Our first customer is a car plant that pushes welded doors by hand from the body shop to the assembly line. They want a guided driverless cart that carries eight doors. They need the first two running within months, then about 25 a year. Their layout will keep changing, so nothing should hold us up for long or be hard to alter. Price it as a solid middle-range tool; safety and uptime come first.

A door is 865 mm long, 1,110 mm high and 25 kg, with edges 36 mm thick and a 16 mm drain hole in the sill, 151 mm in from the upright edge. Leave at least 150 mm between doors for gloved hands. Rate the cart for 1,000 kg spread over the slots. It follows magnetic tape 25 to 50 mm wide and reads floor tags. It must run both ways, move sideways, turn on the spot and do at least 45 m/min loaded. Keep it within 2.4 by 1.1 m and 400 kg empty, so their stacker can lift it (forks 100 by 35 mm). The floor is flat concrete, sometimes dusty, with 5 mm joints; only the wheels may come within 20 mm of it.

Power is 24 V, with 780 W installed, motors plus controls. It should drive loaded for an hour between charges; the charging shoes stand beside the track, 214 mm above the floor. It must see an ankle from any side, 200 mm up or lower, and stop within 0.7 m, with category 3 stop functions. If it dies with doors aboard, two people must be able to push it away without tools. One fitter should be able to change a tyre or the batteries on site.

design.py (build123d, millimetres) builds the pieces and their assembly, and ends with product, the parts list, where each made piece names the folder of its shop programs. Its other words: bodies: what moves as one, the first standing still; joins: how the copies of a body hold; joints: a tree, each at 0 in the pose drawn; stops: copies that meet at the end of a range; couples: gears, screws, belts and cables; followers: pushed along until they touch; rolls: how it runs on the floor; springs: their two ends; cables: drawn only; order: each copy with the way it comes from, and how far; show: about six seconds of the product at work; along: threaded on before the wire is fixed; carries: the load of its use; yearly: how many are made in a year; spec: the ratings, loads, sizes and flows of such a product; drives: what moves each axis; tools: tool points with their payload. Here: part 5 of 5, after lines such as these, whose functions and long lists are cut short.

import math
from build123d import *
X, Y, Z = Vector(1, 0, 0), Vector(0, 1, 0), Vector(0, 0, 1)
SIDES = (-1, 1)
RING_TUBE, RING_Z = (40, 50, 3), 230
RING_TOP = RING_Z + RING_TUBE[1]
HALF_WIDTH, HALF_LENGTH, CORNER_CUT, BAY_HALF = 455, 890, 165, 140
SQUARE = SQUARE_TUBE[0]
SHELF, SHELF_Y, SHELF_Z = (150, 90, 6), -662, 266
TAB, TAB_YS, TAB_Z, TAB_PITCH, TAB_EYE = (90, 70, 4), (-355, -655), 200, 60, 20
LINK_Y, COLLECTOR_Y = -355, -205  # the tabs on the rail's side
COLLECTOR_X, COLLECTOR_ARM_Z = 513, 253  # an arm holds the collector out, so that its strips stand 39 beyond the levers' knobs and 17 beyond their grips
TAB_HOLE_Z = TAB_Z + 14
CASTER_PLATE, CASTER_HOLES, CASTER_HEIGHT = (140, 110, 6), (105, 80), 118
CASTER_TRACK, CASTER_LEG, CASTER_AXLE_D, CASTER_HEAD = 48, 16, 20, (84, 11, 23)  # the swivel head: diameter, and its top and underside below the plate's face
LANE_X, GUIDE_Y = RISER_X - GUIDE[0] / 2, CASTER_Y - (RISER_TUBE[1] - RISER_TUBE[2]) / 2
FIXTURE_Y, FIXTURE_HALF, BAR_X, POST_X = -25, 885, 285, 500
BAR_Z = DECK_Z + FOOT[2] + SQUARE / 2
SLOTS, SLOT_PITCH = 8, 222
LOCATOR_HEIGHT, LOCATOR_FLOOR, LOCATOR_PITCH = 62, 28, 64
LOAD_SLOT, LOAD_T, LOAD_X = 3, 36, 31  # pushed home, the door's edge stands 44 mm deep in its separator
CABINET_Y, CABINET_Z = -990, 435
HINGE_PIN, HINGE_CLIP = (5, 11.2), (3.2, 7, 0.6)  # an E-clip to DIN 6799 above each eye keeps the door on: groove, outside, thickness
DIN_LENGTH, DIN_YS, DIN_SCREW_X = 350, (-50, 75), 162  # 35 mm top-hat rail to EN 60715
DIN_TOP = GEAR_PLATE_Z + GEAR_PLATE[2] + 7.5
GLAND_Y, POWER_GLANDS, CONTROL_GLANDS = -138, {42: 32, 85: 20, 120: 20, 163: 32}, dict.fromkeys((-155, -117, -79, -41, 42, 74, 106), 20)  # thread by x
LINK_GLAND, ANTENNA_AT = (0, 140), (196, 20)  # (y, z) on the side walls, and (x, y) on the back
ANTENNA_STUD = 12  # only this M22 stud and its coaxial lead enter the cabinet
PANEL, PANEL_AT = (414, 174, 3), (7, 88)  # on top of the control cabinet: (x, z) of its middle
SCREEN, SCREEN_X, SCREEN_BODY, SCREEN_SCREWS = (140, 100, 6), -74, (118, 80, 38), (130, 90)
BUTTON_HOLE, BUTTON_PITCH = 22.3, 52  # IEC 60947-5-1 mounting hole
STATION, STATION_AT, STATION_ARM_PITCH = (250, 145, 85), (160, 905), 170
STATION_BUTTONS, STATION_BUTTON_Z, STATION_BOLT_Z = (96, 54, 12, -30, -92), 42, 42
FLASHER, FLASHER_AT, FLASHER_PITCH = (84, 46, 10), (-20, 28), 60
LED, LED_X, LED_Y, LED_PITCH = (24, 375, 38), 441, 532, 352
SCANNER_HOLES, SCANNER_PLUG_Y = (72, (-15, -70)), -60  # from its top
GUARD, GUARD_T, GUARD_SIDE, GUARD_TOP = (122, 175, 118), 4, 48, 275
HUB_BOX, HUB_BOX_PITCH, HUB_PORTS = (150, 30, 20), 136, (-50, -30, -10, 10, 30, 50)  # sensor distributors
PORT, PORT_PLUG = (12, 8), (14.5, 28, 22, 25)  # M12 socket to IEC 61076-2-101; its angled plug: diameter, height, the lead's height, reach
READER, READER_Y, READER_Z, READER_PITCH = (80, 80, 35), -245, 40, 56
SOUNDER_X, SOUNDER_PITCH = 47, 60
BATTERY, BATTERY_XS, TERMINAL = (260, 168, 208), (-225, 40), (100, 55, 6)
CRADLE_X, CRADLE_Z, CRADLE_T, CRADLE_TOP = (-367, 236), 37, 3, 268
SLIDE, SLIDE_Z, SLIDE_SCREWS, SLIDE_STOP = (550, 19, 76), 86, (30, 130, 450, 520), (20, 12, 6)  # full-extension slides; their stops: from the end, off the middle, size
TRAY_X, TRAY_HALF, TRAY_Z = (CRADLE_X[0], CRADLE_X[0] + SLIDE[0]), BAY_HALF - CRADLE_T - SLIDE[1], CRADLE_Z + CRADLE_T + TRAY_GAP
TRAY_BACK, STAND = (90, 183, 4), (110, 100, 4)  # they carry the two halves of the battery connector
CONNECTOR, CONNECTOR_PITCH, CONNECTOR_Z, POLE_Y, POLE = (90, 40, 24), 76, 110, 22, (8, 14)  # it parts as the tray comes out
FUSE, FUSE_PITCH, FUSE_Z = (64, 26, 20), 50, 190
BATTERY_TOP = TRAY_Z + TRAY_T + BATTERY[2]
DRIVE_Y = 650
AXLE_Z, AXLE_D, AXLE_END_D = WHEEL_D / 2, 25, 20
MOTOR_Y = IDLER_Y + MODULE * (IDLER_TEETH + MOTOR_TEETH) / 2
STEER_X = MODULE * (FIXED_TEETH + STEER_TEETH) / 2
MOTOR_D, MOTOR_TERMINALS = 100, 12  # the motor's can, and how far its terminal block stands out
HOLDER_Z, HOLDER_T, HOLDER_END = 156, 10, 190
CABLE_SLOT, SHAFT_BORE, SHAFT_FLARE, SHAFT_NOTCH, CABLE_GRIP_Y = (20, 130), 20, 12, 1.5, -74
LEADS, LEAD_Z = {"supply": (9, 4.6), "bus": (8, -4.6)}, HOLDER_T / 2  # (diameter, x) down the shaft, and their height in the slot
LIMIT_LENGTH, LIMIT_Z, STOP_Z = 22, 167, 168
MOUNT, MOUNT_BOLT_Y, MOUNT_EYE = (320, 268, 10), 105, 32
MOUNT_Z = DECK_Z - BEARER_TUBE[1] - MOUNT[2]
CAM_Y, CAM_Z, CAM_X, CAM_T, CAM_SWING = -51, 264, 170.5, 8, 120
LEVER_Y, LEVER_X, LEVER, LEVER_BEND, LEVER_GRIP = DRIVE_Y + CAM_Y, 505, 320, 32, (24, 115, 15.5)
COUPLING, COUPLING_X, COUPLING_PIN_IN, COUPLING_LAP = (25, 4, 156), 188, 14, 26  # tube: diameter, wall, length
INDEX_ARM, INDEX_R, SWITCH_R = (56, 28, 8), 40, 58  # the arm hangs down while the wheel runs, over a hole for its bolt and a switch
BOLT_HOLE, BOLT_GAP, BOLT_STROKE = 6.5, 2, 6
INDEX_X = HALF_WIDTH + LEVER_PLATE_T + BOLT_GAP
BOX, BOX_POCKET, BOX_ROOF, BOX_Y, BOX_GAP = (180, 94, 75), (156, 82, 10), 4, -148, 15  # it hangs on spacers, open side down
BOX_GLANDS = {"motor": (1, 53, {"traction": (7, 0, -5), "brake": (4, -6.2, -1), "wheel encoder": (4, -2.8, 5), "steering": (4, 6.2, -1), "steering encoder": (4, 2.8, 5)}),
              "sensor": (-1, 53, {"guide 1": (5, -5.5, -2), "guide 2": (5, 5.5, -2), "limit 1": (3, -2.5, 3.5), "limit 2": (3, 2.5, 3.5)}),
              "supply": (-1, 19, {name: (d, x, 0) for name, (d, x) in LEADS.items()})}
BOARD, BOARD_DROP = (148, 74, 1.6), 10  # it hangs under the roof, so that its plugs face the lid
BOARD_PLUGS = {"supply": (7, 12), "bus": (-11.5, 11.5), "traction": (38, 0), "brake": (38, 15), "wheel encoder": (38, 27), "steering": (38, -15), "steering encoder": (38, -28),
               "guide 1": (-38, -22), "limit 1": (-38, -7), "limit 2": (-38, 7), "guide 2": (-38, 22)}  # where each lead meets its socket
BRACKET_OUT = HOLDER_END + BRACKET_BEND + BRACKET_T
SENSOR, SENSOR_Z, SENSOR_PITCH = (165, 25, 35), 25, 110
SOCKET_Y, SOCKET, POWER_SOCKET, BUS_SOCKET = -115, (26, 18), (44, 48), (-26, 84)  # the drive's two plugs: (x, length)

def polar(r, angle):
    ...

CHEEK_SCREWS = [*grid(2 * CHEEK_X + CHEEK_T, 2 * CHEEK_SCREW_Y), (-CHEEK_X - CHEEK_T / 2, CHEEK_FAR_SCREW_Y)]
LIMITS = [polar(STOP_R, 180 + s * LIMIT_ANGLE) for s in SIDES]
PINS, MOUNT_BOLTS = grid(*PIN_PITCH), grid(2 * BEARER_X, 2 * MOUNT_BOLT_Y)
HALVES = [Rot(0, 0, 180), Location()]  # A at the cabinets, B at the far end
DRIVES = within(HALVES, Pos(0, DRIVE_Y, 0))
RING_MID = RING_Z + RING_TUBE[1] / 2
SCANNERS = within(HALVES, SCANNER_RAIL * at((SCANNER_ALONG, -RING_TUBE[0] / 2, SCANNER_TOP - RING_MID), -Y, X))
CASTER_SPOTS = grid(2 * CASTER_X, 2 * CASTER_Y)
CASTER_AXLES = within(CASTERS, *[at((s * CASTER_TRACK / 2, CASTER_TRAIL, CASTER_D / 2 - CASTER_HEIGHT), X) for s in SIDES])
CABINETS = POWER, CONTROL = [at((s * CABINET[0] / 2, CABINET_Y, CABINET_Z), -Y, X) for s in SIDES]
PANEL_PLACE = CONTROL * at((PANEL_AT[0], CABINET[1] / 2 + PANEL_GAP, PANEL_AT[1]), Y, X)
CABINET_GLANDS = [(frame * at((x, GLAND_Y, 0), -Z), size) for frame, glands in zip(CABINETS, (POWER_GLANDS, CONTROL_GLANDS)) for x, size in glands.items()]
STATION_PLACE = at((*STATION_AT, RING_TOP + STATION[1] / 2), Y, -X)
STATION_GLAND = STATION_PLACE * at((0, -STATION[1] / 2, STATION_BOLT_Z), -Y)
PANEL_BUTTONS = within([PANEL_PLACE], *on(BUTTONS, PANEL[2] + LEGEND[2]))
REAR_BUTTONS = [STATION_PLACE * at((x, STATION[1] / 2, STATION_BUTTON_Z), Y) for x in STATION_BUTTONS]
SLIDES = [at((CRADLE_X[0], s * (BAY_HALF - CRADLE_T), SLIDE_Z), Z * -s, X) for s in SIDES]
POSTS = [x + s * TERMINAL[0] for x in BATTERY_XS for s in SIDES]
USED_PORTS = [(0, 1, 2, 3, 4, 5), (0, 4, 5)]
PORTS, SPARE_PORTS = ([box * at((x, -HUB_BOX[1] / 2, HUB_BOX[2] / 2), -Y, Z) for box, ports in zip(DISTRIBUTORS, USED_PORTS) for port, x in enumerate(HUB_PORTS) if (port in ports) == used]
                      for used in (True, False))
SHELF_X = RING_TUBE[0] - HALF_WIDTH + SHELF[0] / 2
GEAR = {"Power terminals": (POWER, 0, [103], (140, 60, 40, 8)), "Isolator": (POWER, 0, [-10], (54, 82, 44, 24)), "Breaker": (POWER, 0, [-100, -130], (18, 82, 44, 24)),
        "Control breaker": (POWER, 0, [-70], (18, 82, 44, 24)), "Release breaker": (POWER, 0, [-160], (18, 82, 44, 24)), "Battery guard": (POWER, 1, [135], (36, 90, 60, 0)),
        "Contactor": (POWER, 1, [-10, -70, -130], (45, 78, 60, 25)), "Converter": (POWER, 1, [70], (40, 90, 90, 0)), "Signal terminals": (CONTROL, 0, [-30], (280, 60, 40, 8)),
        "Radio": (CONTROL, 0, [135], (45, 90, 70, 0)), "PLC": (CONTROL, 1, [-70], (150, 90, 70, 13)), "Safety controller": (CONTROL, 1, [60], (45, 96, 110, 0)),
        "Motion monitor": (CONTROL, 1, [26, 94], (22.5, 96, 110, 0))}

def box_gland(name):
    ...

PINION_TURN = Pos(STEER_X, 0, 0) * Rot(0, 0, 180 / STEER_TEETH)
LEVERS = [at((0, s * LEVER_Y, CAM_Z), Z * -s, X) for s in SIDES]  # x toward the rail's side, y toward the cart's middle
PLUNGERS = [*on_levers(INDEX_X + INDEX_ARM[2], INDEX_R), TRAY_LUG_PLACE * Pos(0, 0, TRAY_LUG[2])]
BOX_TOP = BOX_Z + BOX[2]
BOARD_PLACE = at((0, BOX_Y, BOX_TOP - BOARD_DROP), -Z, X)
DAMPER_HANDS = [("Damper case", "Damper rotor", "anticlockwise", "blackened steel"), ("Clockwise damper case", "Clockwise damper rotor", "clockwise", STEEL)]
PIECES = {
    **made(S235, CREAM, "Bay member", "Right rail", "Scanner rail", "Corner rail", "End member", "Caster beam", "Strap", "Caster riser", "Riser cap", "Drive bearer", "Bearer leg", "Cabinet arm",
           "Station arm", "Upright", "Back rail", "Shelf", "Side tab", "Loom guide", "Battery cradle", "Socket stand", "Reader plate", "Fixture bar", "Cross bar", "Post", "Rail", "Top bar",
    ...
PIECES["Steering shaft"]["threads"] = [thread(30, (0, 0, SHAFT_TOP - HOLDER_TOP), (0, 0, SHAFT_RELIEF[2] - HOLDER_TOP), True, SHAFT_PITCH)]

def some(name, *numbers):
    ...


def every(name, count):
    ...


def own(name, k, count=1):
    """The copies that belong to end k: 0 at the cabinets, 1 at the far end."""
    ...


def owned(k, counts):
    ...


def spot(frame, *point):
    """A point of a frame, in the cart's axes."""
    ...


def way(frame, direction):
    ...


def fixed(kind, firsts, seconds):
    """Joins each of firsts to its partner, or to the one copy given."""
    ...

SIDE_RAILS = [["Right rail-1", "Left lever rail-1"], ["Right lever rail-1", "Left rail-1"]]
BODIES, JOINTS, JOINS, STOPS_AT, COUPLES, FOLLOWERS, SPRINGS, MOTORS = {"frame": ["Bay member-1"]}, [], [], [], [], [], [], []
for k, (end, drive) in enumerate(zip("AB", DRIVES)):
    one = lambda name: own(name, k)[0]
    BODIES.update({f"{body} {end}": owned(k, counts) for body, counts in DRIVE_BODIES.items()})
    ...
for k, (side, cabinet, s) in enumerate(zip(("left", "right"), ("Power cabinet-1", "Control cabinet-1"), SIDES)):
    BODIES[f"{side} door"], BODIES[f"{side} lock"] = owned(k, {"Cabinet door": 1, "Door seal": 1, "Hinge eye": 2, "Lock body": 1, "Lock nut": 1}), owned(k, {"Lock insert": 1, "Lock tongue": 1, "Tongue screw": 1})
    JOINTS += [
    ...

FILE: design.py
for k, (x, y) in enumerate(CASTER_SPOTS):
    BODIES[f"caster fork {k + 1}"] = own("Caster fork", k)
    JOINTS.append({"name": f"swivel {k + 1}", "type": "hinge", "on": "frame", "moves": f"caster fork {k + 1}", "at": [x, y, CASTER_HEIGHT - CASTER_HEAD[1] - 2], "axis": [0, 0, 1]})
for k, axle in enumerate(CASTER_AXLES):
    BODIES[f"caster wheel {k + 1}"] = owned(k, {"Caster wheel": 1, "Caster tread": 1})
    JOINTS.append({"name": f"caster {k + 1}", "type": "hinge", "on": f"caster fork {k // 2 + 1}", "moves": f"caster wheel {k + 1}", "at": spot(axle, 0, 0, 0), "axis": [1, 0, 0]})

BODIES["runner"], BODIES["far runner"], BODIES["tray bolt"] = ["Slide middle-1"], ["Slide middle-2"], ["Plunger pin-3"]
BODIES["tray"] = [*owned(0, {"Battery tray": 1, "Tray front": 1, "Tray back": 1, "Tray lug": 1, "Battery frame": 1, "Pull handle": 1, "Pull screw": 2, "Slide inner": 2, "Battery": 2, "Terminal boot": 4, "Battery clamp": 2,
                             "Weld nut": 4, "Clamp rod": 4, "Clamp nut": 4, "Main fuse": 1, "Fuse screw": 2, "Battery socket": 1, "Connector screw": 2}), *own("Slide screw", 1, 8), "Plunger body-3"]
JOINTS.append({"name": "tray bolt", "type": "slide", "on": "tray", "moves": "tray bolt", "at": spot(PLUNGERS[2], 0, 0, 0), "axis": [0, 1, 0], "range": [0, BOLT_STROKE]})
for base, body, members in (("frame", "runner", ("Slide outer-1", "Slide middle-1")), ("runner", "tray", ("Slide middle-1", "Slide inner-1")), ("frame", "far runner", ("Slide outer-2", "Slide middle-2"))):
    shut = {"after": {"tray bolt": BOLT_STROKE}, "holds_by": ["Plunger pin-3", "Battery cradle-1"]} if body != "far runner" else {}
    JOINTS.append({"name": body, "type": "slide", "on": base, "moves": body, "at": spot(SLIDES[body == "far runner"], SLIDE[0] / 2, SLIDE[1] / 2, 0), "axis": [-1, 0, 0], "range": [0, SLIDE[0] / 2], **shut})
    STOPS_AT += [{"joint": body, "at": travel, "between": list(members)} for travel in (0, SLIDE[0] / 2) if shut]
FOLLOWERS.append({"joint": "far runner", "between": ["Slide middle-2", "Slide inner-2"], "pushed": True})

RAIL_GEAR = [[copy for name, (cabinet, rail, xs, _) in GEAR.items() if cabinet is frame and rail == r for copy in every(name, len(xs))] for frame in CABINETS for r in (0, 1)]
# Tubes are MIG welded, sleeves dressed flush, and the cabinets TIG welded. Every screw without a lock nut goes into metal with medium threadlocker.
JOINS += [
    *fixed("weld", every("Riser cap", 8), sorted(every("Caster riser", 4) * 2)), *fixed("weld", every("Caster post", 4), every("Caster riser", 4)),
    *fixed("weld", every("Caster pad", 4), every("Caster post", 4)), *fixed("weld", every("Cabinet arm", 2), ["End member-1"]), *fixed("weld", every("Station arm", 2), ["End member-2"]),
    *fixed("weld", every("Upright", 2), every("Cabinet arm", 2)), *[join for rail in every("Back rail", 2) for join in fixed("weld", every("Upright", 2), [rail])],
    *fixed("weld", ["Shelf-1", *some("Side tab", 1, 2)], ["Right rail-1"]), *fixed("weld", ["Side tab-3", "Collector arm-1"], ["Left lever rail-1"]),
    *fixed("weld", ["Side tab-4"], ["Collector arm-1"]),
    *fixed("weld", ["Socket stand-1", "Reader plate-1"], ["Battery cradle-1"]), *fixed("weld", ["Tray front-1", "Tray back-1", "Battery frame-1"], ["Battery tray-1"]),
    *fixed("weld", ["Tray lug-1"], ["Tray front-1"]), *fixed("weld", every("Weld nut", 4), ["Battery frame-1"]),
    *[join for bar in every("Cross bar", 2) for join in fixed("weld", every("Fixture bar", 2), [bar])], *fixed("weld", every("Post", 2), every("Cross bar", 2)),
    *fixed("weld", [*every("Post", 2), "Top bar-1"], ["Rail-1"]), *fixed("weld", every("Separator tab", SLOTS), ["Top bar-1"]),
    *fixed("weld", every("Fixture foot", 4), some("Fixture bar", 1, 1, 2, 2)), *fixed("weld", every("Panel rim", 2), ["Panel plate-1"]),
    *fixed("press", every("Arm plug", 4), [*every("Cabinet arm", 2), *every("Station arm", 2)]), *fixed("press", every("Top plug", 2), ["Top bar-1"]),
    *fixed("press", every("Square plug", 6), [*every("Upright", 2), *every("Post", 2), *every("Cross bar", 2)]),
    *fixed("snap", every("Guide grommet", 4), every("Loom guide", 4)),
    *fixed("press", every("Terminal boot", 4), some("Battery", 1, 1, 2, 2)), *fixed("glue", ["Panel gasket-1"], ["Control cabinet-1"]),
    *fixed("press", every("Panel clinch nut", 4), ["Control cabinet-1"]), *fixed("press", every("Lid nut", 2), ["Rear station-1"]),
    *[join for gear, rail in zip(RAIL_GEAR, every("DIN rail", 4)) for join in fixed("snap", gear, [rail])],
    *fixed("rests", ["Car door-1"] * 2, some("Locator", LOAD_SLOT + 1, SLOTS + LOAD_SLOT + 1)),
]


# ---- Order of assembly


def put(names, direction=None, travel=60, frame=Location()):
    step = {"put": [names] if isinstance(names, str) else list(names)}
    return {**step, "from": way(frame, direction), "travel": travel} if direction else step


def group(name, steps, direction, travel=60, frame=Location()):
    """Builds the steps aside, then brings them in as one."""
    return [{"group": name, "steps": steps}, put("@" + name, direction, travel, frame)]


def sideways(names, direction, travel=40, frame=Location()):
    """The first half comes from the side opposite to direction, the second half from that side."""
    half = len(names) // 2
    return [put(names[:half], -direction, travel, frame), put(names[half:], direction, travel, frame)]


def base_steps():
    """The weldment is coated before its plugs go in."""
    steps = [put("Bay member-1"), *group("battery cradle", [put("Battery cradle-1"), put("Socket stand-1", Z, 250), put("Reader plate-1", -Y)], Y, 300), put("Bay member-2", Y)]
    for k, half in enumerate(HALVES):
        steps += [put(SIDE_RAILS[k], Y, 100, half), put(owned(k, {"Scanner rail": 1, "Corner rail": 1}), Z, 80), put(own("End member", k), Y, 100, half)]
    steps += [put(every("Strap", 4), Z), put(every("Fork pocket", 2), Z, 80), put(every("Caster beam", 2), Z, 80), put(every("Caster riser", 4), -Z, 120),
              put(every("Loom guide", 4), -Z, 80), put(every("Caster post", 4), -Z), put("Collector arm-1", X),
              put(some("Riser cap", 1, 3, 6, 8), X), put(some("Riser cap", 2, 4, 5, 7), -X),
              put(every("Caster pad", 4), -Z), put(every("Lever plate", 2), X), put(every("Bearer leg", 4), Z), put(every("Drive bearer", 4), Z), put(every("Beam sleeve", 8) + every("Bearer sleeve", 8), -Z),
              put(every("Cabinet arm", 2), -Y), put(every("Station arm", 2), Y), put(every("Upright", 2), Z), put(every("Back rail", 2), -Y), put("Shelf-1", Z), *sideways(every("Side tab", 4), X)]
    for k, half in enumerate(HALVES):
        steps += [*sideways(own("Beam plug", k, 2), X, 40, half), put(own("Bearer plug", k, 2), Y, 30, half), put(own("Arm plug", k, 2), Y, 30, half)]
    return steps + [put(some("Square plug", 1, 2), Z), put(every("Guide grommet", 4), -Y, 10)]


def drive_steps(k):
    """A drive is built on the bench, and is changed as a unit by four bolts, two plugs and its coupling.
    For a new tyre, five bolts drop the wheel set, and the plain cheek slides off its bearing."""
    end, frame = "AB"[k], DRIVES[k]
    mine = lambda name, count=1: own(name, k, count)
    step = lambda names, direction, travel=60: put(names, direction, travel, frame)
    built = lambda name, steps, direction, travel=100: group(f"{name} {end}", steps, direction, travel, frame)
    bearing = lambda i: [mine("Wheel bearing inner", 2)[i], mine("Wheel bearing outer", 2)[i]]
    cones, cups = mine("Taper cone", 2), mine("Taper cup", 2)  # both cups are pressed into the bare hub, which then stands on the anvil
    steps = [
        put(mine("Holder plate")), {"put": mine("Cable grip"), "path": [[-CABLE_GRIP_Y * v for v in way(frame, Y)], [0, 0, 30]]},
        step(owned(k, {"Steering shaft": 1, "Steering stop": 1}), Z), step(owned(k, {"Shaft screw": 4, "Limit switch": 2}), -Z), step(mine("Limit nut", 2), -Z),
        step(mine("Slot cover"), -Z), step(mine("Cover screw", 4), -Z),
        *built("steering motor", [put(owned(k, {"Steering motor": 1, "Steering output": 1})), put(mine("Pinion key"), X, 30, frame * PINION_TURN)], -Z, 200),
        step(mine("Steering screw", 4), Z), step(mine("Steering pinion"), Z), step(mine("Pinion washer"), Z), step(mine("Pinion screw"), Z),
        *built("control box", [put(mine("Control box")), step(mine("Board standoff", 6), Z), step(mine("Heat pad"), -Z, 80), step(mine("Drive board"), -Z, 80), step(mine("Board screw", 6), -Z, 80),
                               step(mine("Motor gland"), X), step(owned(k, {"Sensor gland": 1, "Supply gland": 1}), -X), step(mine("Box spacer", 4), Z)], -Z, 160),
        step(mine("Box screw", 4), Z),
        *built("lower case", [
            put(mine("Base plate")), step(mine("Lower case"), Z), step(mine("Guide bush", 4), Z, 80), step(mine("Ball bush", 8)[:4], Z, 110), step(mine("Ball bush", 8)[4:], Z),
            *sideways(mine("Cam follower", 2), X, 40, frame), *built("hub", [put(mine("Steering hub")), step(cups[1], Z), step([cones[0], cups[0]], -Z), step(mine("Shaft seal"), -Z)], -Z),
            *built("fixed gear", [put(mine("Fixed gear")), step(mine("Gear stop", 2), -Z)], -Z), step(mine("Hub screw", 6), Z)], Z),
        step(cones[1], Z), step(mine("Shaft nut"), Z), step(mine("Hub cap"), Z), step(mine("Cap screw", 3), Z), step(mine("Spring", 4), Z),
        *built("upper case", [
            put(mine("Upper case")), *sideways(mine("Bearing nut", 4), -X, 20, frame), step(mine("Mounting plate"), Z), step(mine("Roof screw", 2), -Z), step(mine("Pin cup", 4), -Z, 100), step(mine("Guide pin", 4), -Z, 100),
            step(mine("Pin washer", 4), Z), step(mine("Pin screw", 4), Z), *sideways(mine("Cam bearing", 2), X, 40, frame), *sideways(mine("Bearing screw", 4), X, 40, frame), put(mine("Cam shaft"), X, 380),
            step(owned(k, {"Plate bush": 1, "Power socket": 1, "Bus socket": 1}), Z), step(mine("Socket screw", 4), Z)], Z, 130),
        *[{"put": [copy], "path": [[0, 0, -18], [80 * v for v in way(frame, (x, 0, 0))]]} for name in ("Stop washer", "Stop screw") for copy, (x, y) in zip(mine(name, 4), PINS)],
        *sideways(mine("Cam plate", 2), X, 60, frame), put(mine("Cam washer"), -X), put(mine("Cam screw"), -X), put(mine("Lever pin", 4)[0], Z, 30),
        *built("wheel set", [
            put(mine("Wheel hub")), step(mine("Tyre"), X, 70), step(mine("Tyre screw", 6), X), *built("axle", [put(mine("Axle")), step(mine("Wheel key"), Y)], X, 120),
            step(bearing(0), -X), step(bearing(1), X), step(mine("Plain cheek"), X), step(mine("Motor cheek"), -X), step(mine("Gear key"), Y, 30),
            *built("traction motor", [put(owned(k, {"Traction motor": 1, "Traction output": 1})), step(mine("Motor key"), Y)], X),
            step(mine("Motor screw", 4), -X), step(owned(k, {"Wheel gear": 1, "Motor pinion": 1, "Idler pin": 1}), -X), step(mine("End washer", 2), -X), step(mine("End screw", 2), -X),
            *built("idler", [put(mine("Idler gear")), step(owned(k, {"Idler bearing inner": 1, "Idler bearing outer": 1}), -X)], -X),
            step(mine("Idler washer"), -X), step(mine("Idler screw"), -X), step(mine("Gear case"), -X), step(mine("Case screw", 4), -X), step(mine("Cheek dowel", 4), Z)], -Z, 170),
        *[{"put": [bolt], "path": [[0, 0, 30], [80 * v for v in way(frame, (0, y, 0))]]} for bolt, (x, y) in zip(mine("Cheek screw", 5), CHEEK_SCREWS)],
    ]
    for i, out in enumerate((Y, -Y)):
        steps += built(f"sensor {i + 1}", [put(mine("Sensor bracket", 2)[i]), step(mine("Guide sensor", 2)[i], out), step(mine("Sensor screw", 4)[2 * i:2 * i + 2], -out)], out)
    return steps + [step(mine("Bracket screw", 4), Z, 30), step(mine("Box seal"), -Z), step(mine("Box lid"), -Z), step(mine("Box lid screw", 4), -Z)]


def lever_steps(k):
    lever = [put(own("Lift handle", k)), put(own("Index arm", k), -X, 280), put(own("Lever grip", k), Y, 130, LEVERS[k])]
    return [put(own("Coupling", k), X, COUPLING_LAP + 2), *group(f"lever {k + 1}", lever, X, 200), put(own("Lever pin", k, 4)[1:], Z, 30), put(owned(k, {"Plunger body": 1, "Plunger pin": 1}), X)]


def cabinet_steps(k):
    side, glands = ("left", "right")[k], ([*some("Gland", 1, 2), *every("Power gland", 2)], some("Gland", *range(3, 10)))[k]
    shell = [put(("Power cabinet-1", "Control cabinet-1")[k]), put(own("Plate standoff", k, 4), Y), *[put(every("Panel clinch nut", 4), -Z, 20)] * k, put(own("Cabinet front", k), -Y),
             put(own("Hinge pin", k, 2), -Y), *[put(lip, -Y) for lip in own("Seal lip", k, 2)], put(glands, Y),
             {"put": [gland.replace("-", " nut-") for gland in glands], "path": [[0, -30, 0], [0, 0, 25], [0, -190, 0]]}]
    if k:
        panel = [put("Panel plate-1"), put("Panel rim-1", Z), put("Panel rim-2", Z), put(["Touchscreen-1", "Screen glass-1"], Z), put(every("Screen screw", 4), -Z), put("Legend plate-1", Z),
                 put([*every("White button", 2), "Green button-1", "Emergency stop-1", "Red button-1", "Key switch-1"], Z), put(every("Button nut", 6), -Z)]
        shell += [put("Antenna-1", Y), {"put": ["Button nut-12"], "path": [[0, -45, 0], [-40, 0, 0], [0, -170, 0]]}, put(["Panel gasket-1", *every("Panel spacer", 4)], Z),
                  *group("operator panel", panel, Z, 80), put(every("Panel screw", 4), Z)]
    gear = [put(own("Gear plate", k)), put(own("Rail nut", k, 4), Y), put(own("DIN rail", k, 2), -Y), put(own("Rail screw", k, 4), -Y), *[put(copy, -Y) for copy in RAIL_GEAR[2 * k] + RAIL_GEAR[2 * k + 1]]]
    return [*group(f"{side} cabinet", shell, -Y), put(own("Cabinet screw", k, 4), -Y, 220), *group(f"{side} gear plate", gear, -Y, 220), put(own("Plate screw", k, 4), -Y, 220)]


def door_steps(k):
    name = ("left door", "right door")[k]
    door = [put(own("Cabinet door", k)), put(own("Hinge eye", k, 2), Y), put(own("Door seal", k), Y), put(owned(k, {"Lock body": 1, "Lock insert": 1}), -Y),
            *[put(own(part, k), Y) for part in ("Lock nut", "Lock tongue", "Tongue screw")]]
    return [{"group": name, "steps": door}, {"put": ["@" + name], "path": [[0, 0, HINGE_PIN[1] + 0.3], [0, -80, 0]]}, put(own("Hinge clip", k, 2), -Y, 20)]


# Pieces that are welded are listed where their sub-assembly is built; the shop welds and coats them all before any bought part goes on
ORDER = base_steps()
for k in range(4):
    ORDER.append(put(owned(k, {"Caster plate": 1, "Caster fork": 1, "Caster wheel": 2, "Caster tread": 2}), -Z, 200))
ORDER += [put(every("Caster washer", 16), -Z, 120), put(every("Caster bolt", 16), -Z, 120)]
for k, half in enumerate(HALVES):
    ORDER += [put(own("Distributor", k), -Y, 60, half), put(own("Distributor screw", k, 2), -Y, 60, half)]
ORDER.append(put(every("Sensor plug", len(PORTS)) + every("Port cap", len(SPARE_PORTS)), -Z, 250))
# Each damper centres itself on its lever before its screws are tightened
ORDER += [put(every("Lever bush", 2), X), *[put([f"{case}-1", f"{rotor}-1"], -X) for case, rotor, *_ in DAMPER_HANDS], put(every("Damper screw", 4), -X),
          put(every("Lever switch", 2), X), put(every("Switch nut", 2), -X, 30)]
for k, end in enumerate("AB"):
    scanner = [put(own("Scanner guard", k)), put(owned(k, {"Scanner": 1, "Scanner display": 1, "Scanner hood": 1}), Z, 150, SCANNERS[k]), put(own("Scanner screw", k, 2), -Z, 30, SCANNERS[k])]
    ORDER += [*group(f"scanner {end}", scanner, Z, 100, SCANNERS[k]), put(own("Scanner bolt", k, 2), -Z, 60, SCANNERS[k]),
              *group(f"drive {end}", drive_steps(k), -Z, 350), put(own("Drive washer", k, 4), Z), put(own("Drive bolt", k, 4), Z), *lever_steps(k)]
ORDER += [
    *[put(owned(k, {"LED band": 1, "LED diffuser": 1}), Z) for k in range(4)],
    *[{"put": own("LED screw", k, 4), "path": [[0, 0, -70], [s * 100, 0, 0]]} for k, s in enumerate(SIDES)],
    put("Reader spacer-1", -Z, 100), put("Tag reader-1", -Z), put(every("Reader screw", 2), -Z, 90), put("Optical link-1", -Z), put(["Charge collector-1", *every("Charge strip", 2), "Pilot strip-1"], X),
    *sideways(every("Tab screw", 4), -X, 20), {"put": ["Sounder-1"], "path": [[0, 0, -60], [40, 0, 0]]}, put(every("Sounder screw", 2), -Z),
    *cabinet_steps(0), *cabinet_steps(1), *[{"put": [name], "path": [[s * 60, 0, 0], [0, -120, 0]]} for name, s in (("Gland-11", 1), ("Gland nut-11", -1))], *door_steps(0), *door_steps(1),
    *group("rear station", [put("Rear station-1"), *sideways(every("Lid nut", 2), X, 20), put([*every("Black button", 4), "Emergency stop-2"], Z), put(some("Button nut", *range(7, 12)), -Z, 45),
                            put("Gland-10", -Z), put("Gland nut-10", Z, 20), put("Flasher-1", -Y), put(every("Flasher screw", 2), Y, 100)], Z),
    put(every("Station bolt", 2), -Z, 80), put(every("Station nut", 2), Z, 25), put("Station lid-1", Y), *sideways(every("Lid screw", 2), -X),
    put("Battery plug-1", -X), put(own("Connector screw", 1, 2), -X),
    *group("battery tray", [put("Battery tray-1"), put("Battery frame-1", Z, 100), put(every("Weld nut", 4), Z, 100), put("Tray back-1", Z, 100), put("Tray front-1", -X), put("Tray lug-1", X), put("Pull handle-1", -X), put(every("Pull screw", 2), X),
                            *[put(owned(k, {"Slide outer": 1, "Slide middle": 1, "Slide inner": 1}), Y * s) for k, s in enumerate(SIDES)], *sideways(own("Slide screw", 1, 8), -Y),
                            put(["Main fuse-1", "Battery socket-1"], X), put([*every("Fuse screw", 2), *own("Connector screw", 0, 2)], X), put(every("Battery", 2), Z, 250),
                            put(every("Clamp rod", 4), Z, 250), put(every("Battery clamp", 2), Z), put(every("Clamp nut", 4), Z), put(every("Terminal boot", 4), Z)], -X, 700),
    *sideways(own("Slide screw", 0, 8), Y), put(["Plunger body-3", "Plunger pin-3"], Y),
    *group("fixture", [put("Cross bar-1"), put(every("Fixture bar", 2), Z), put("Cross bar-2", Y), put(every("Fixture foot", 4), -Z), put(every("Post", 2), Z), put("Rail-1", Z), put("Top bar-1", Z),
                       put(every("Separator tab", SLOTS), -X), put(some("Square plug", 3, 4), Z), put(some("Square plug", 5, 6), -X), *sideways(every("Top plug", 2), Y, 20),
                       put(every("Locating pin", SLOTS), Z), put(every("Locator", 2 * SLOTS), Z, 80), put(every("Locator screw", 4 * SLOTS), -Z, 70), put(every("Separator", SLOTS), -X, 100),
                       put(every("Separator screw", 2 * SLOTS), -Y, 30)], Z, 400),
    put(own("Foot washer", 0, 8), Z, 30), put(every("Foot bolt", 8), Z, 90), put(own("Foot washer", 1, 8), -Z, 30), put(every("Foot nut", 8), -Z, 30), put("Car door-1", Z, 700),
]


# ---- Cables
# Rails
#   Battery, 24 V, 40 A rated and 70 A peak: two 12 V batteries in series > main fuse > battery socket and plug > battery lead (2 x 10 mm2, 17 across) > power terminals > isolator.
#   Drive, 24 V 2 x 25 A: isolator > contactors K1 and K2 in series > one breaker for each drive > drive power lead (2 x 4 mm2, 11 across) > power socket
#     > two heat-resistant cores of 2.5 mm2 in a braided sleeve, 9 across > drive board.
#   Control, 24 V 5 A, 4 A drawn: isolator > 10 A control breaker > battery guard > converter > link cable > signal terminals > PLC, safety controller and its motion monitors, radio, screen, scanners and distributors.
#     The key switch on the panel turns the battery guard on. It opens at 22 V by itself, and gives the PLC the battery's voltage for the gauge on the screen.
#   Brake release, 24 V 1 A: battery guard > 2 A release breaker > auxiliary contacts of K1 and K2 in series > link cable > a core of each bus lead > drive board.
#     It also feeds the 12 V regulator of the traction gate drivers, so an open contactor turns that bridge off.
#   Logic, 5 V 0.3 A: a regulator on each drive board, fed through diodes by the drive rail and by the control rail in the bus lead, so that the encoders count during a stop.
#   Charge, 29 V 40 A: collector > charge lead (2 x 10 mm2 and a pilot core, 17 across) > contactor K3 > power terminals.
#     The charger closes K3 through the pilot pole, so a flat cart charges, and the collector is dead away from the charger.
#   Minus returns in each lead to the power terminals; the frame carries no current. The isolator and each breaker are fed at the top and loaded at the bottom.
# Loads and inputs
#   Traction motors, 15.6 A, peak 31 A: four 60 V N-channel transistors of 2.2 milliohms on two half-bridge drivers, with a shunt and a thermistor, on the drive board, traction lead.
#     They rectify synchronously: the hottest loses 1.2 W at the rated current and 4 W at the peak, and rises about 40 K over the box.
#   Brakes, 0.5 A: a transistor on the release line, with a 15 V clamp for a quick drop, brake lead; they close when either contactor opens, whatever the processor does.
#   Steering motors, 2.1 A, peak 4.2 A: a DRV8874 bridge of 6 A on the drive board, cooled through the heat pad, steering lead.
#   Wheel and steering encoders, guide sensors and limit switches: inputs of the drive board's processor, one lead each; the boards answer the PLC over RS-485 on the bus lead.
#     Each encoder's four tracks and both limit switches also run in plain copper across the board, and on through the bus lead (16 cores, 8 across) and the signal terminals
#     to that drive's motion monitor; the processor only listens, through resistors. From their safe speed and steering angle the safety controller picks the scanners' fields.
#     Two outputs of the processor tell the guide sensors to follow the left or the right tape at a fork.
#   Both emergency stops and both scanners: two channels each, wired straight to the safety controller. Each scanner and the rear station has a lead of 12 cores to the signal terminals.
#     At a trip the drives ramp down at 29 N m, still steering, and stand in 1.1 s and 0.45 m at full load; then the controller opens K1 and K2, through the link cable.
#     The motion monitors watch the ramp (SS1-r). A wheel that is not slowing after 0.1 s opens both at once, and the brakes close 0.1 s later: 0.57 m with a hung PLC or processor.
#     The PLC holds the cart to 45 m/min and the monitors trip at 46, because on dust that fault takes 0.60 m before the scanner's response. The protective fields are set for 0.7 m.
#   LED bands, sounder, tag reader, optical link and lever switches: distributor sockets, read and switched by the PLC, which does not drive while a lever is up.
#   Panel buttons, screen, rear buttons and flasher: the PLC. There is no fan.
BEND = 3.2  # bend radius in cable diameters
SHEATH, RED, BLUE, SIGNAL = "black rubber", "#c0281e plastic", "#2850a8 plastic", "#6e7274 plastic"


def cable(d, finish, *legs):
    """Legs are (body, frame, corners); the cable runs straight between the corners and rounds each one."""
    bodies = [body for body, _, corners in legs for _ in corners]
    points = [(frame * Pos(*corner)).position for _, frame, corners in legs for corner in corners]
    heads = [(b - a).normalized() for a, b in zip(points, points[1:])]
    through = [(bodies[0], points[0], heads[0])]
    for body, corner, a, b in zip(bodies[1:], points[1:], heads, heads[1:]):
        half = math.radians(a.get_angle(b)) / 2
        reach, inset = BEND * d * math.tan(half), BEND * d * (1 / math.cos(half) - 1)
        middle = [(body, corner + (b - a).normalized() * inset, (a + b).normalized())] if half > math.radians(20) else []
        through += [(body, corner - a * reach, a), *middle, (body, corner + b * reach, b)] if half > math.radians(2) else [(body, corner, (a + b).normalized())]
    through.append((bodies[-1], points[-1], heads[-1]))
    return {"d": d, "finish": finish, "through": [[body, [round(v, 2) for v in point], [round(v, 3) for v in head]] for body, point, head in through]}


def fixed_cable(d, finish, *corners, frame=Location()):
    return cable(d, finish, ("frame", frame, corners))


def from_gland(k, d, finish, *corners):
    """From a terminal strip out through gland k, and on along the frame."""
    cabinet, x = [(frame, x) for frame, xs in zip(CABINETS, (POWER_GLANDS, CONTROL_GLANDS)) for x in xs][k]
    inside = [(x, DIN_YS[0] - GEAR["Power terminals"][3][1] / 2, DIN_TOP + 33), (x, GLAND_Y, DIN_TOP + 33)]
    return cable(d, finish, ("frame", cabinet, inside), ("frame", Location(), corners))


def out_of(k, y, *zs):
    """Corners behind gland k."""
    return [(GLAND_XS[k], y, z) for z in zs or [GLAND_Z]]


def lane(name, *ys):
    """Corners of a lead's own place in the loom guides."""
    x, z = LANES[name]
    return [(LANE_X + x, y, z) for y in ys]


def into_lane(name):
    """Corners from above the near end member down into a lane."""
    return [(LANE_X + LANES[name][0], -790, GLAND_Z), *lane(name, -670)]


def terminal(name, k, edge, along, depth):
    """A point on the top (1) or bottom (-1) face of a rail device."""
    _, rail, xs, size = GEAR[name]
    return xs[k] + along, DIN_YS[rail] + edge * size[1] / 2, depth


def jumper(cabinet, d, finish, lane, depth, a, b, round_by=None):
    """A wire between two rail devices, along a lane above, between or below the rails. With round_by (lane, x) it leaves along that lane, and passes between the devices at x."""
    start, end = terminal(*a, depth), terminal(*b, depth)
    first, x = round_by or (None, start[0])
    detour = [(start[0], first, depth), (x, first, depth)] if round_by else []
    return fixed_cable(d, finish, start, *detour, *[(u, lane, depth) for u in (x, end[0]) if x != end[0]], end, frame=cabinet)


def to_port(k, port, row, d, *corners):
    """A lead that runs across under the frame's end k in its row, and turns into the angled plug on a distributor's socket."""
    s, (x, y, z) = SIDES[k], spot(PORTS[sum(map(len, USED_PORTS[:k])) + USED_PORTS[k].index(port)], PORT_PLUG[3], 0, PORT_PLUG[2])
    return fixed_cable(d, SIGNAL, *corners[:-1], (corners[-1], s * ROWS[row], z), (x, s * ROWS[row], z), (x, y, z))

def plug(name, high=4):
    """Where a lead meets its socket, under the drive board."""
    return spot(BOARD_PLACE, *BOARD_PLUGS[name], BOARD[2] + high)


def in_gland(name, out):
    """A point on the line of a lead's way through its gland in the control box, out from the drive's middle."""
    gland, (_, x, y) = next((gland, leads[name]) for gland, (_, _, leads) in BOX_GLANDS.items() if name in leads)
    return spot(box_gland(gland), x, y, out - BOX[0] / 2)


def from_box(name, out):
    """Corners from a socket on the drive board through the gland on its side."""
    x, y, z = plug(name)
    side = math.copysign(1, x)
    return [(x - side * 6, y, z), (x + side * 9, y, z), in_gland(name, BOX_POCKET[0] / 2 - 7), in_gland(name, out)]


GLAND_XS, GLAND_Z = [gland.position.X for gland, _ in CABINET_GLANDS], CABINET_Z + GLAND_Y
PORT_Y, PORT_END = HALF_LENGTH - RING_TUBE[0] - HUB_BOX[2] / 2, HUB_BOX[0] / 2 + 4
SOCKET_FACE, SOCKET_Z, BUS_X = SOCKET_Y + SOCKET[0] / 2, MOUNT_Z + MOUNT[2] + 12, -52
LUG_Z, POLE_X, ROWS = BATTERY_TOP + 5, TRAY_X[1] + 11, (802, 797, 792, 787)
LANES = {"charge": (21, 190), "battery": (2, 190), "power": (-25, 205), "trunk": (-13, 205), "station": (-2, 205), "scanner": (8, 205), "bus": (18, 205), "reader": (16, 218), "link": (22, 218), "lever": (27, 218)}
DUCT, ABOVE, BELOW = 12, 135, -112
tray_cable = lambda finish, *corners: cable(8, finish, ("tray", Location(), corners))

CABLES = [
    # Batteries: link, plus to the fuse, fuse to the socket, minus to the socket
    tray_cable(SHEATH, (POSTS[1] + 8, TERMINAL[1], LUG_Z), (POSTS[2] - 8, TERMINAL[1], LUG_Z)),
    tray_cable(RED, (POSTS[3] + 8, TERMINAL[1], LUG_Z), (POSTS[3] + 22, TERMINAL[1], LUG_Z), (POLE_X, POLE_Y, LUG_Z), (POLE_X, POLE_Y, FUSE_Z + FUSE_PITCH / 2 - 6)),
    tray_cable(RED, (POLE_X, POLE_Y, FUSE_Z - FUSE_PITCH / 2 + 6), (POLE_X, POLE_Y, CONNECTOR_Z + CONNECTOR[1] / 2)),
    tray_cable(SHEATH, (POSTS[0] + 8, TERMINAL[1], LUG_Z), (POSTS[0] + 28, TERMINAL[1], LUG_Z), (POSTS[0] + 63, -POLE_Y, LUG_Z + 5.5), (POLE_X, -POLE_Y, LUG_Z + 5.5),
               (POLE_X, -POLE_Y, CONNECTOR_Z + CONNECTOR[1] / 2)),
    # Power cabinet: charge lead, power to drives B and A, battery lead
    from_gland(0, 17, SHEATH, *out_of(0, -906, GLAND_Z, 170), (LANE_X + LANES["charge"][0], -906, 170), *lane("charge", -740, COLLECTOR_Y), (385, COLLECTOR_Y, TAB_HOLE_Z),
               (COLLECTOR_X + TAB[2], COLLECTOR_Y, TAB_HOLE_Z)),
    from_gland(1, 11, SHEATH, *out_of(1, -928, GLAND_Z, LANES["power"][1]), *lane("power", -928, 700), (215, 838, 296), (POWER_SOCKET[0], 838, 296), (POWER_SOCKET[0], 790, SOCKET_Z),
               (POWER_SOCKET[0], DRIVE_Y + SOCKET_FACE, SOCKET_Z)),
    from_gland(2, 11, SHEATH, *out_of(2, -870), (-POWER_SOCKET[0], -800, SOCKET_Z), (-POWER_SOCKET[0], -DRIVE_Y - SOCKET_FACE, SOCKET_Z)),
    from_gland(3, 17, SHEATH, *out_of(3, -906, GLAND_Z, 188), (LANE_X + LANES["battery"][0], -906, 188), *lane("battery", -740, -125), (LANE_X + LANES["battery"][0], 0, CONNECTOR_Z),
               (CRADLE_X[1] - STAND[2], 0, CONNECTOR_Z)),
    # Control cabinet: bus of drive A, near trunk, near scanner, far trunk, rear station, far scanner, bus of drive B
    from_gland(4, 8, SIGNAL, *out_of(4, -860), (-BUS_X, -795, SOCKET_Z), (-BUS_X, -DRIVE_Y - SOCKET_FACE, SOCKET_Z)),
    from_gland(5, 8, SIGNAL, *out_of(5, -940), *out_of(5, -900, 310), *out_of(5, -PORT_Y + 2, 310, RING_MID), (PORT_END, -PORT_Y + 2, RING_MID)),
    from_gland(6, 7, SIGNAL, *out_of(6, -942, GLAND_Z, 222), (-215, -942, 222), (-235, -790, 205), *[spot(SCANNERS[0], 0, SCANNER_PLUG_Y, z) for z in (-60, GUARD_T)]),
    from_gland(7, 8, SIGNAL, *out_of(7, -930), *into_lane("trunk"), *lane("trunk", 700), (262, PORT_Y, RING_MID), (PORT_END, PORT_Y, RING_MID)),
    from_gland(8, 9, SIGNAL, *out_of(8, -900), *into_lane("station"), *lane("station", 760), spot(STATION_GLAND, 0, 0, RING_TOP - LANES["station"][1]), spot(STATION_GLAND, 0, 0, -35),
               spot(REAR_BUTTONS[4], 0, 0, -80), spot(REAR_BUTTONS[4], 0, 0, -40)),
    from_gland(9, 7, SIGNAL, *out_of(9, -900), *into_lane("scanner"), *[spot(SCANNERS[1], 0, SCANNER_PLUG_Y, z) for z in (-80, GUARD_T)]),
    from_gland(10, 8, SIGNAL, *out_of(10, -935, GLAND_Z, LANES["bus"][1]), *lane("bus", -800, 650), (LANE_X + LANES["bus"][0], 780, 282), (250, 838, 282), (BUS_X, 838, 282), (BUS_X, 795, SOCKET_Z),
               (BUS_X, DRIVE_Y + SOCKET_FACE, SOCKET_Z)),
    # Distributors: LED bands, lever switches, optical link, tag reader, sounder
    *[to_port(k, port, 0, 4, (x * (LED_X - LED[0] / 2), s * 712, RING_TOP + 12), (x * 370, s * 712, RING_TOP + 12), x * 315) for k, s in enumerate(SIDES) for port, x in ((0, -s), (5, s))],
    *[to_port(k, port, 1, 4, *[(x, s * LEVER_Y, CAM_Z - SWITCH_R) for x in (INDEX_X - 1 - LIMIT_LENGTH, 400)], (350, s * LEVER_Y, LANES["lever"][1]), *lane("lever", s * LEVER_Y), LANE_X + LANES["lever"][0])
      for k, (s, port) in enumerate(zip(SIDES, (1, 4)))],
    to_port(0, 2, 2, 4, (HALF_WIDTH - 24, LINK_Y, TAB_HOLE_Z), *lane("link", LINK_Y), LANE_X + LANES["link"][0]),
    to_port(0, 3, 3, 5, *[(x, READER_Y, READER_Z + 17) for x in (READER[0] / 2, 65)], (65, READER_Y, LANES["reader"][1]), *lane("reader", READER_Y), LANE_X + LANES["reader"][0]),
    to_port(0, 4, 1, 4, *[(SHELF_X + SOUNDER_X + x, SHELF_Y, SHELF_Z - 16) for x in (23, 43)], SHELF_X + SOUNDER_X + 43),
    # In the rear station: its lead ends at the stop button, and goes on to the buttons and the flasher
    *[fixed_cable(2.5, BLUE, spot(a, 0, 0, -40), spot(a, 0, 0, -40 - drop), *[spot(REAR_BUTTONS[4], *polar(7, turn), z) for z in (-40 - drop, -40)])
      for a, drop, turn in zip(REAR_BUTTONS, (24, 20, 16, 12), (20, 160, 55, 115))],
    fixed_cable(2.5, BLUE, (*FLASHER_AT, 0), (*FLASHER_AT, 14), (FLASHER_AT[0], 0, 14), (STATION_BUTTONS[4], 0, STATION_BUTTON_Z - 7), (STATION_BUTTONS[4], STATION[1] / 2 - 40, STATION_BUTTON_Z - 7), frame=STATION_PLACE),
    # In the power cabinet: isolator, K1, K2, drive breakers, control breaker, battery guard, converter, release breaker, K3, coils
    jumper(POWER, 6.2, RED, DUCT, 52, ("Power terminals", 0, 1, -43), ("Isolator", 0, 1, 18)), jumper(POWER, 6.2, RED, DUCT, 52, ("Isolator", 0, -1, 8), ("Contactor", 1, -1, 18), (BELOW, -52)),
    jumper(POWER, 6.2, RED, ABOVE, 52, ("Contactor", 1, 1, 0), ("Contactor", 2, 1, 0)),
    jumper(POWER, 4, RED, DUCT, 55, ("Contactor", 2, -1, -10), ("Breaker", 0, 1, 0)), jumper(POWER, 4, RED, DUCT, 38, ("Contactor", 2, -1, 0), ("Breaker", 1, 1, 0)),
    jumper(POWER, 4, RED, BELOW, 34, ("Breaker", 0, -1, 0), ("Power terminals", 0, -1, 19)), jumper(POWER, 4, RED, BELOW, 28, ("Breaker", 1, -1, 0), ("Power terminals", 0, -1, -19)),
    jumper(POWER, 3, RED, DUCT, 40, ("Isolator", 0, -1, -12), ("Control breaker", 0, 1, 0), (BELOW, -44)),
    jumper(POWER, 3, RED, DUCT, 61, ("Control breaker", 0, -1, 0), ("Battery guard", 0, -1, -12), (BELOW, -44)),
    jumper(POWER, 3, RED, ABOVE, 50, ("Battery guard", 0, 1, -8), ("Converter", 0, 1, 8)), jumper(POWER, 3, BLUE, DUCT, 52, ("Battery guard", 0, -1, 10), ("Power terminals", 0, 1, 64)),
    fixed_cable(3, RED, terminal("Battery guard", 0, 1, 8, 40), *[(x, ABOVE + 8, 40) for x in (143, -160)], terminal("Release breaker", 0, 1, 0, 40), frame=POWER),
    jumper(POWER, 3, RED, DUCT, 62, ("Release breaker", 0, -1, 0), ("Contactor", 2, -1, 15), (BELOW, -115)), jumper(POWER, 3, RED, ABOVE - 6, 64, ("Contactor", 2, 1, 18), ("Contactor", 1, 1, -18)),
    jumper(POWER, 3, RED, DUCT + 8, 57, ("Contactor", 1, -1, -10), ("Power terminals", 0, 1, 10)),
    jumper(POWER, 4, BLUE, DUCT, 45, ("Converter", 0, -1, 10), ("Power terminals", 0, 1, 35)),
    jumper(POWER, 6.2, RED, DUCT, 40, ("Power terminals", 0, 1, -33), ("Contactor", 0, -1, 12)), jumper(POWER, 6.2, RED, DUCT, 30, ("Contactor", 0, 1, 0), ("Power terminals", 0, 1, -13), (ABOVE, 32)),
    *[jumper(POWER, 3, BLUE, DUCT - 4 * k, 24, ("Power terminals", 0, 1, 57 - 6 * k), ("Contactor", k, -1, 19)) for k in range(3)],
    # The link cable, and the control cabinet: PLC, safety controller, motion monitors, radio, antenna, screen, stop, panel buttons and key switch
    cable(9, SIGNAL, ("frame", POWER, [(140, DIN_YS[0], DIN_TOP + 48), (140, DIN_YS[0], LINK_GLAND[1]), (178, *LINK_GLAND)]),
          ("frame", CONTROL, [(-178, *LINK_GLAND), (-140, DIN_YS[0], LINK_GLAND[1]), (-140, DIN_YS[0], DIN_TOP + 48)])),
    jumper(CONTROL, 8, SIGNAL, DUCT, 45, ("Signal terminals", 0, 1, -73), ("PLC", 0, -1, -33)), jumper(CONTROL, 9, SIGNAL, DUCT, 35, ("Signal terminals", 0, 1, 80), ("Safety controller", 0, -1, -10)),
    *[jumper(CONTROL, 7, SIGNAL, DUCT, 35, ("Signal terminals", 0, 1, x - GEAR["Signal terminals"][2][0]), ("Motion monitor", k, -1, 0)) for k, x in enumerate(GEAR["Motion monitor"][2])],
    *[jumper(CONTROL, 3, SIGNAL, DUCT, 100, ("Motion monitor", k, -1, 0), ("Safety controller", 0, -1, s * 12)) for k, s in enumerate(SIDES)],
    jumper(CONTROL, 4, SIGNAL, DUCT, 60, ("PLC", 0, -1, 50), ("Radio", 0, 1, 0)), jumper(CONTROL, 3, SIGNAL, DUCT, 78, ("PLC", 0, -1, 62), ("Safety controller", 0, -1, 0)),
    fixed_cable(3, SHEATH, *[(GEAR["Radio"][2][0], DIN_YS[0], z) for z in (DIN_TOP + 70, 110)], (*ANTENNA_AT, 110), (*ANTENNA_AT, ANTENNA_STUD), frame=CONTROL),
    cable(6, SIGNAL, ("frame", CONTROL, [terminal("PLC", 0, 1, 3, PANEL_AT[1] - 8)]), ("frame", PANEL_PLACE, [(SCREEN_X, 8, PANEL[2] - SCREEN_BODY[2])])),
    cable(4, BLUE, ("frame", CONTROL, [terminal("Safety controller", 0, 1, -19, PANEL_AT[1] + BUTTON_PITCH / 2)]), ("frame", PANEL_BUTTONS[3], [(6, 0, -40)])),
    *[cable(2.5, BLUE, ("frame", CONTROL, [terminal("PLC", 0, 1, 60, depth), (terminal("PLC", 0, 1, 60, depth)[0], ABOVE - 3, depth)]), ("frame", PANEL_BUTTONS[k], [(0, 0, -52.5), (0, 0, -40)]))
      for k, depth in ((0, 62), (1, 50), (2, 42), (4, 82))],
    cable(3, BLUE, ("frame", CONTROL, [terminal("Signal terminals", 0, 1, 138, 50), (108, 100, 50)]), ("frame", PANEL_BUTTONS[5], [(0, 0, -65), (0, 0, -40)])),
]

for end, drive in zip("AB", DRIVES):
    holder = lambda d, finish, *corners: cable(d, finish, (f"holder {end}", drive, corners))
    field = lambda name, finish, out, *corners: holder(next(leads[name][0] for _, _, leads in BOX_GLANDS.values() if name in leads), finish, *from_box(name, out), *corners)
    slot, over, sensor = HOLDER_Z + LEAD_Z, BOX_TOP + BOX_GAP / 2, (BRACKET_OUT + SENSOR[1] / 2, SENSOR_Z + SENSOR[2] / 2)
    for (name, (d, middle)), finish, x, under, high in zip(LEADS.items(), (SHEATH, SIGNAL), (POWER_SOCKET[0] - 14, BUS_X + 30), (0, 16), (15, 6)):
        # Power and bus, loose cores in braided sleeves, hang down the hollow steering shaft, where they only twist and slide; the bow above it pays out the lift.
        # They lie on the slot's cover over the tyre, and loop round the control box to its gland.
        (_, y, z), socket = in_gland(name, 0), plug(name, high)
        CABLES.append(cable(d, finish, ("frame", drive, [(x, SOCKET_FACE, SOCKET_Z), (x, -60, SOCKET_Z), (middle, 0, SOCKET_Z + 14)]),
                            (f"holder {end}", drive, [(middle, 0, slot), (middle, -92, slot), (middle, -109, over), (middle, y, over), (-150, y, over), in_gland(name, 150), in_gland(name, 72),
                                                      (-40, y, z + under), (*socket[:2], z + under), socket])))
    CABLES += [
        # Traction motor, brake, wheel encoder, steering motor, steering encoder
        field("traction", SHEATH, 148, (148, 0, 90), (120, 42, AXLE_Z), (120, MOTOR_Y - MOTOR_D / 2 - MOTOR_TERMINALS, AXLE_Z)),
        field("brake", SHEATH, 158, (158, -60, 120), (158, 30, AXLE_Z), (158, MOTOR_Y - 38, AXLE_Z)),
        field("wheel encoder", SIGNAL, 165, (165, 0, AXLE_Z), (175, 60, AXLE_Z), (175, MOTOR_Y - 25, AXLE_Z)),
        field("steering", SHEATH, 136, (STEER_X, -62, 80), (STEER_X, -29, 80)),
        field("steering encoder", SIGNAL, 140, (140, -105, 123), (STEER_X + 10, -62, 35), (STEER_X, -42, 35), (STEER_X, -22, 35)),
        # Guide sensors and limit switches
        field("guide 1", SIGNAL, 135, (-135, 130, 117), (-102, *sensor), (-SENSOR[0] / 2, *sensor)),
        field("guide 2", SIGNAL, 135, (-133, -185, 100), (-102, -sensor[0], sensor[1]), (-SENSOR[0] / 2, -sensor[0], sensor[1])),
        *[field(name, SIGNAL, out, (-out, y, 131), (x, y, 131), (x, y, LIMIT_Z - LIMIT_LENGTH)) for name, out, (x, y) in zip(("limit 1", "limit 2"), (129, 134), LIMITS[::-1])],
    ]
product = {
    "name": "Bi-directional guided cart with door fixture",
    "yearly": 25,
    "pieces": PIECES,
    "bodies": BODIES,
    "joins": JOINS,
    "joints": JOINTS,
    "stops": STOPS_AT,
    "couples": COUPLES,
    "followers": FOLLOWERS,
    "springs": SPRINGS,
    "drives": MOTORS,
    "tools": [{"on": "Caster beam-1", "at": [0, FIXTURE_Y, BAR_Z + SQUARE / 2 + LOCATOR_FLOOR], "payload_kg": 1000}],
    "rolls": {"along": [0, 1, 0], "wheels": [["wheel A", "Tyre-1"], ["wheel B", "Tyre-2"], *[[f"caster {k}", f"Caster tread-{k}"] for k in range(1, len(CASTER_AXLES) + 1)]]},
    "carries": [{"on": every("Locator", 2 * SLOTS), "newtons": 9810}],
    "cables": CABLES,
    "order": ORDER,
    "show": [
        {"move": {"roll": 900}, "seconds": 1.5},
        {"move": {"steer A": 90, "steer B": 90}, "seconds": 1.2},
        {"move": {"steer A": 0, "steer B": 0}, "seconds": 1.2},
        {"move": {"roll": 0}, "seconds": 1.5},
        {"move": {"bolt A": BOLT_STROKE, "bolt B": BOLT_STROKE}, "seconds": 0.3},
        {"move": {"lever A": CAM_SWING, "lever B": CAM_SWING}, "seconds": 1},
        {"move": {"bolt A": 0, "bolt B": 0}, "seconds": 0.3},
    ],
    "spec": {"grams": 310000, "volts": 24, "watts": 780},
}
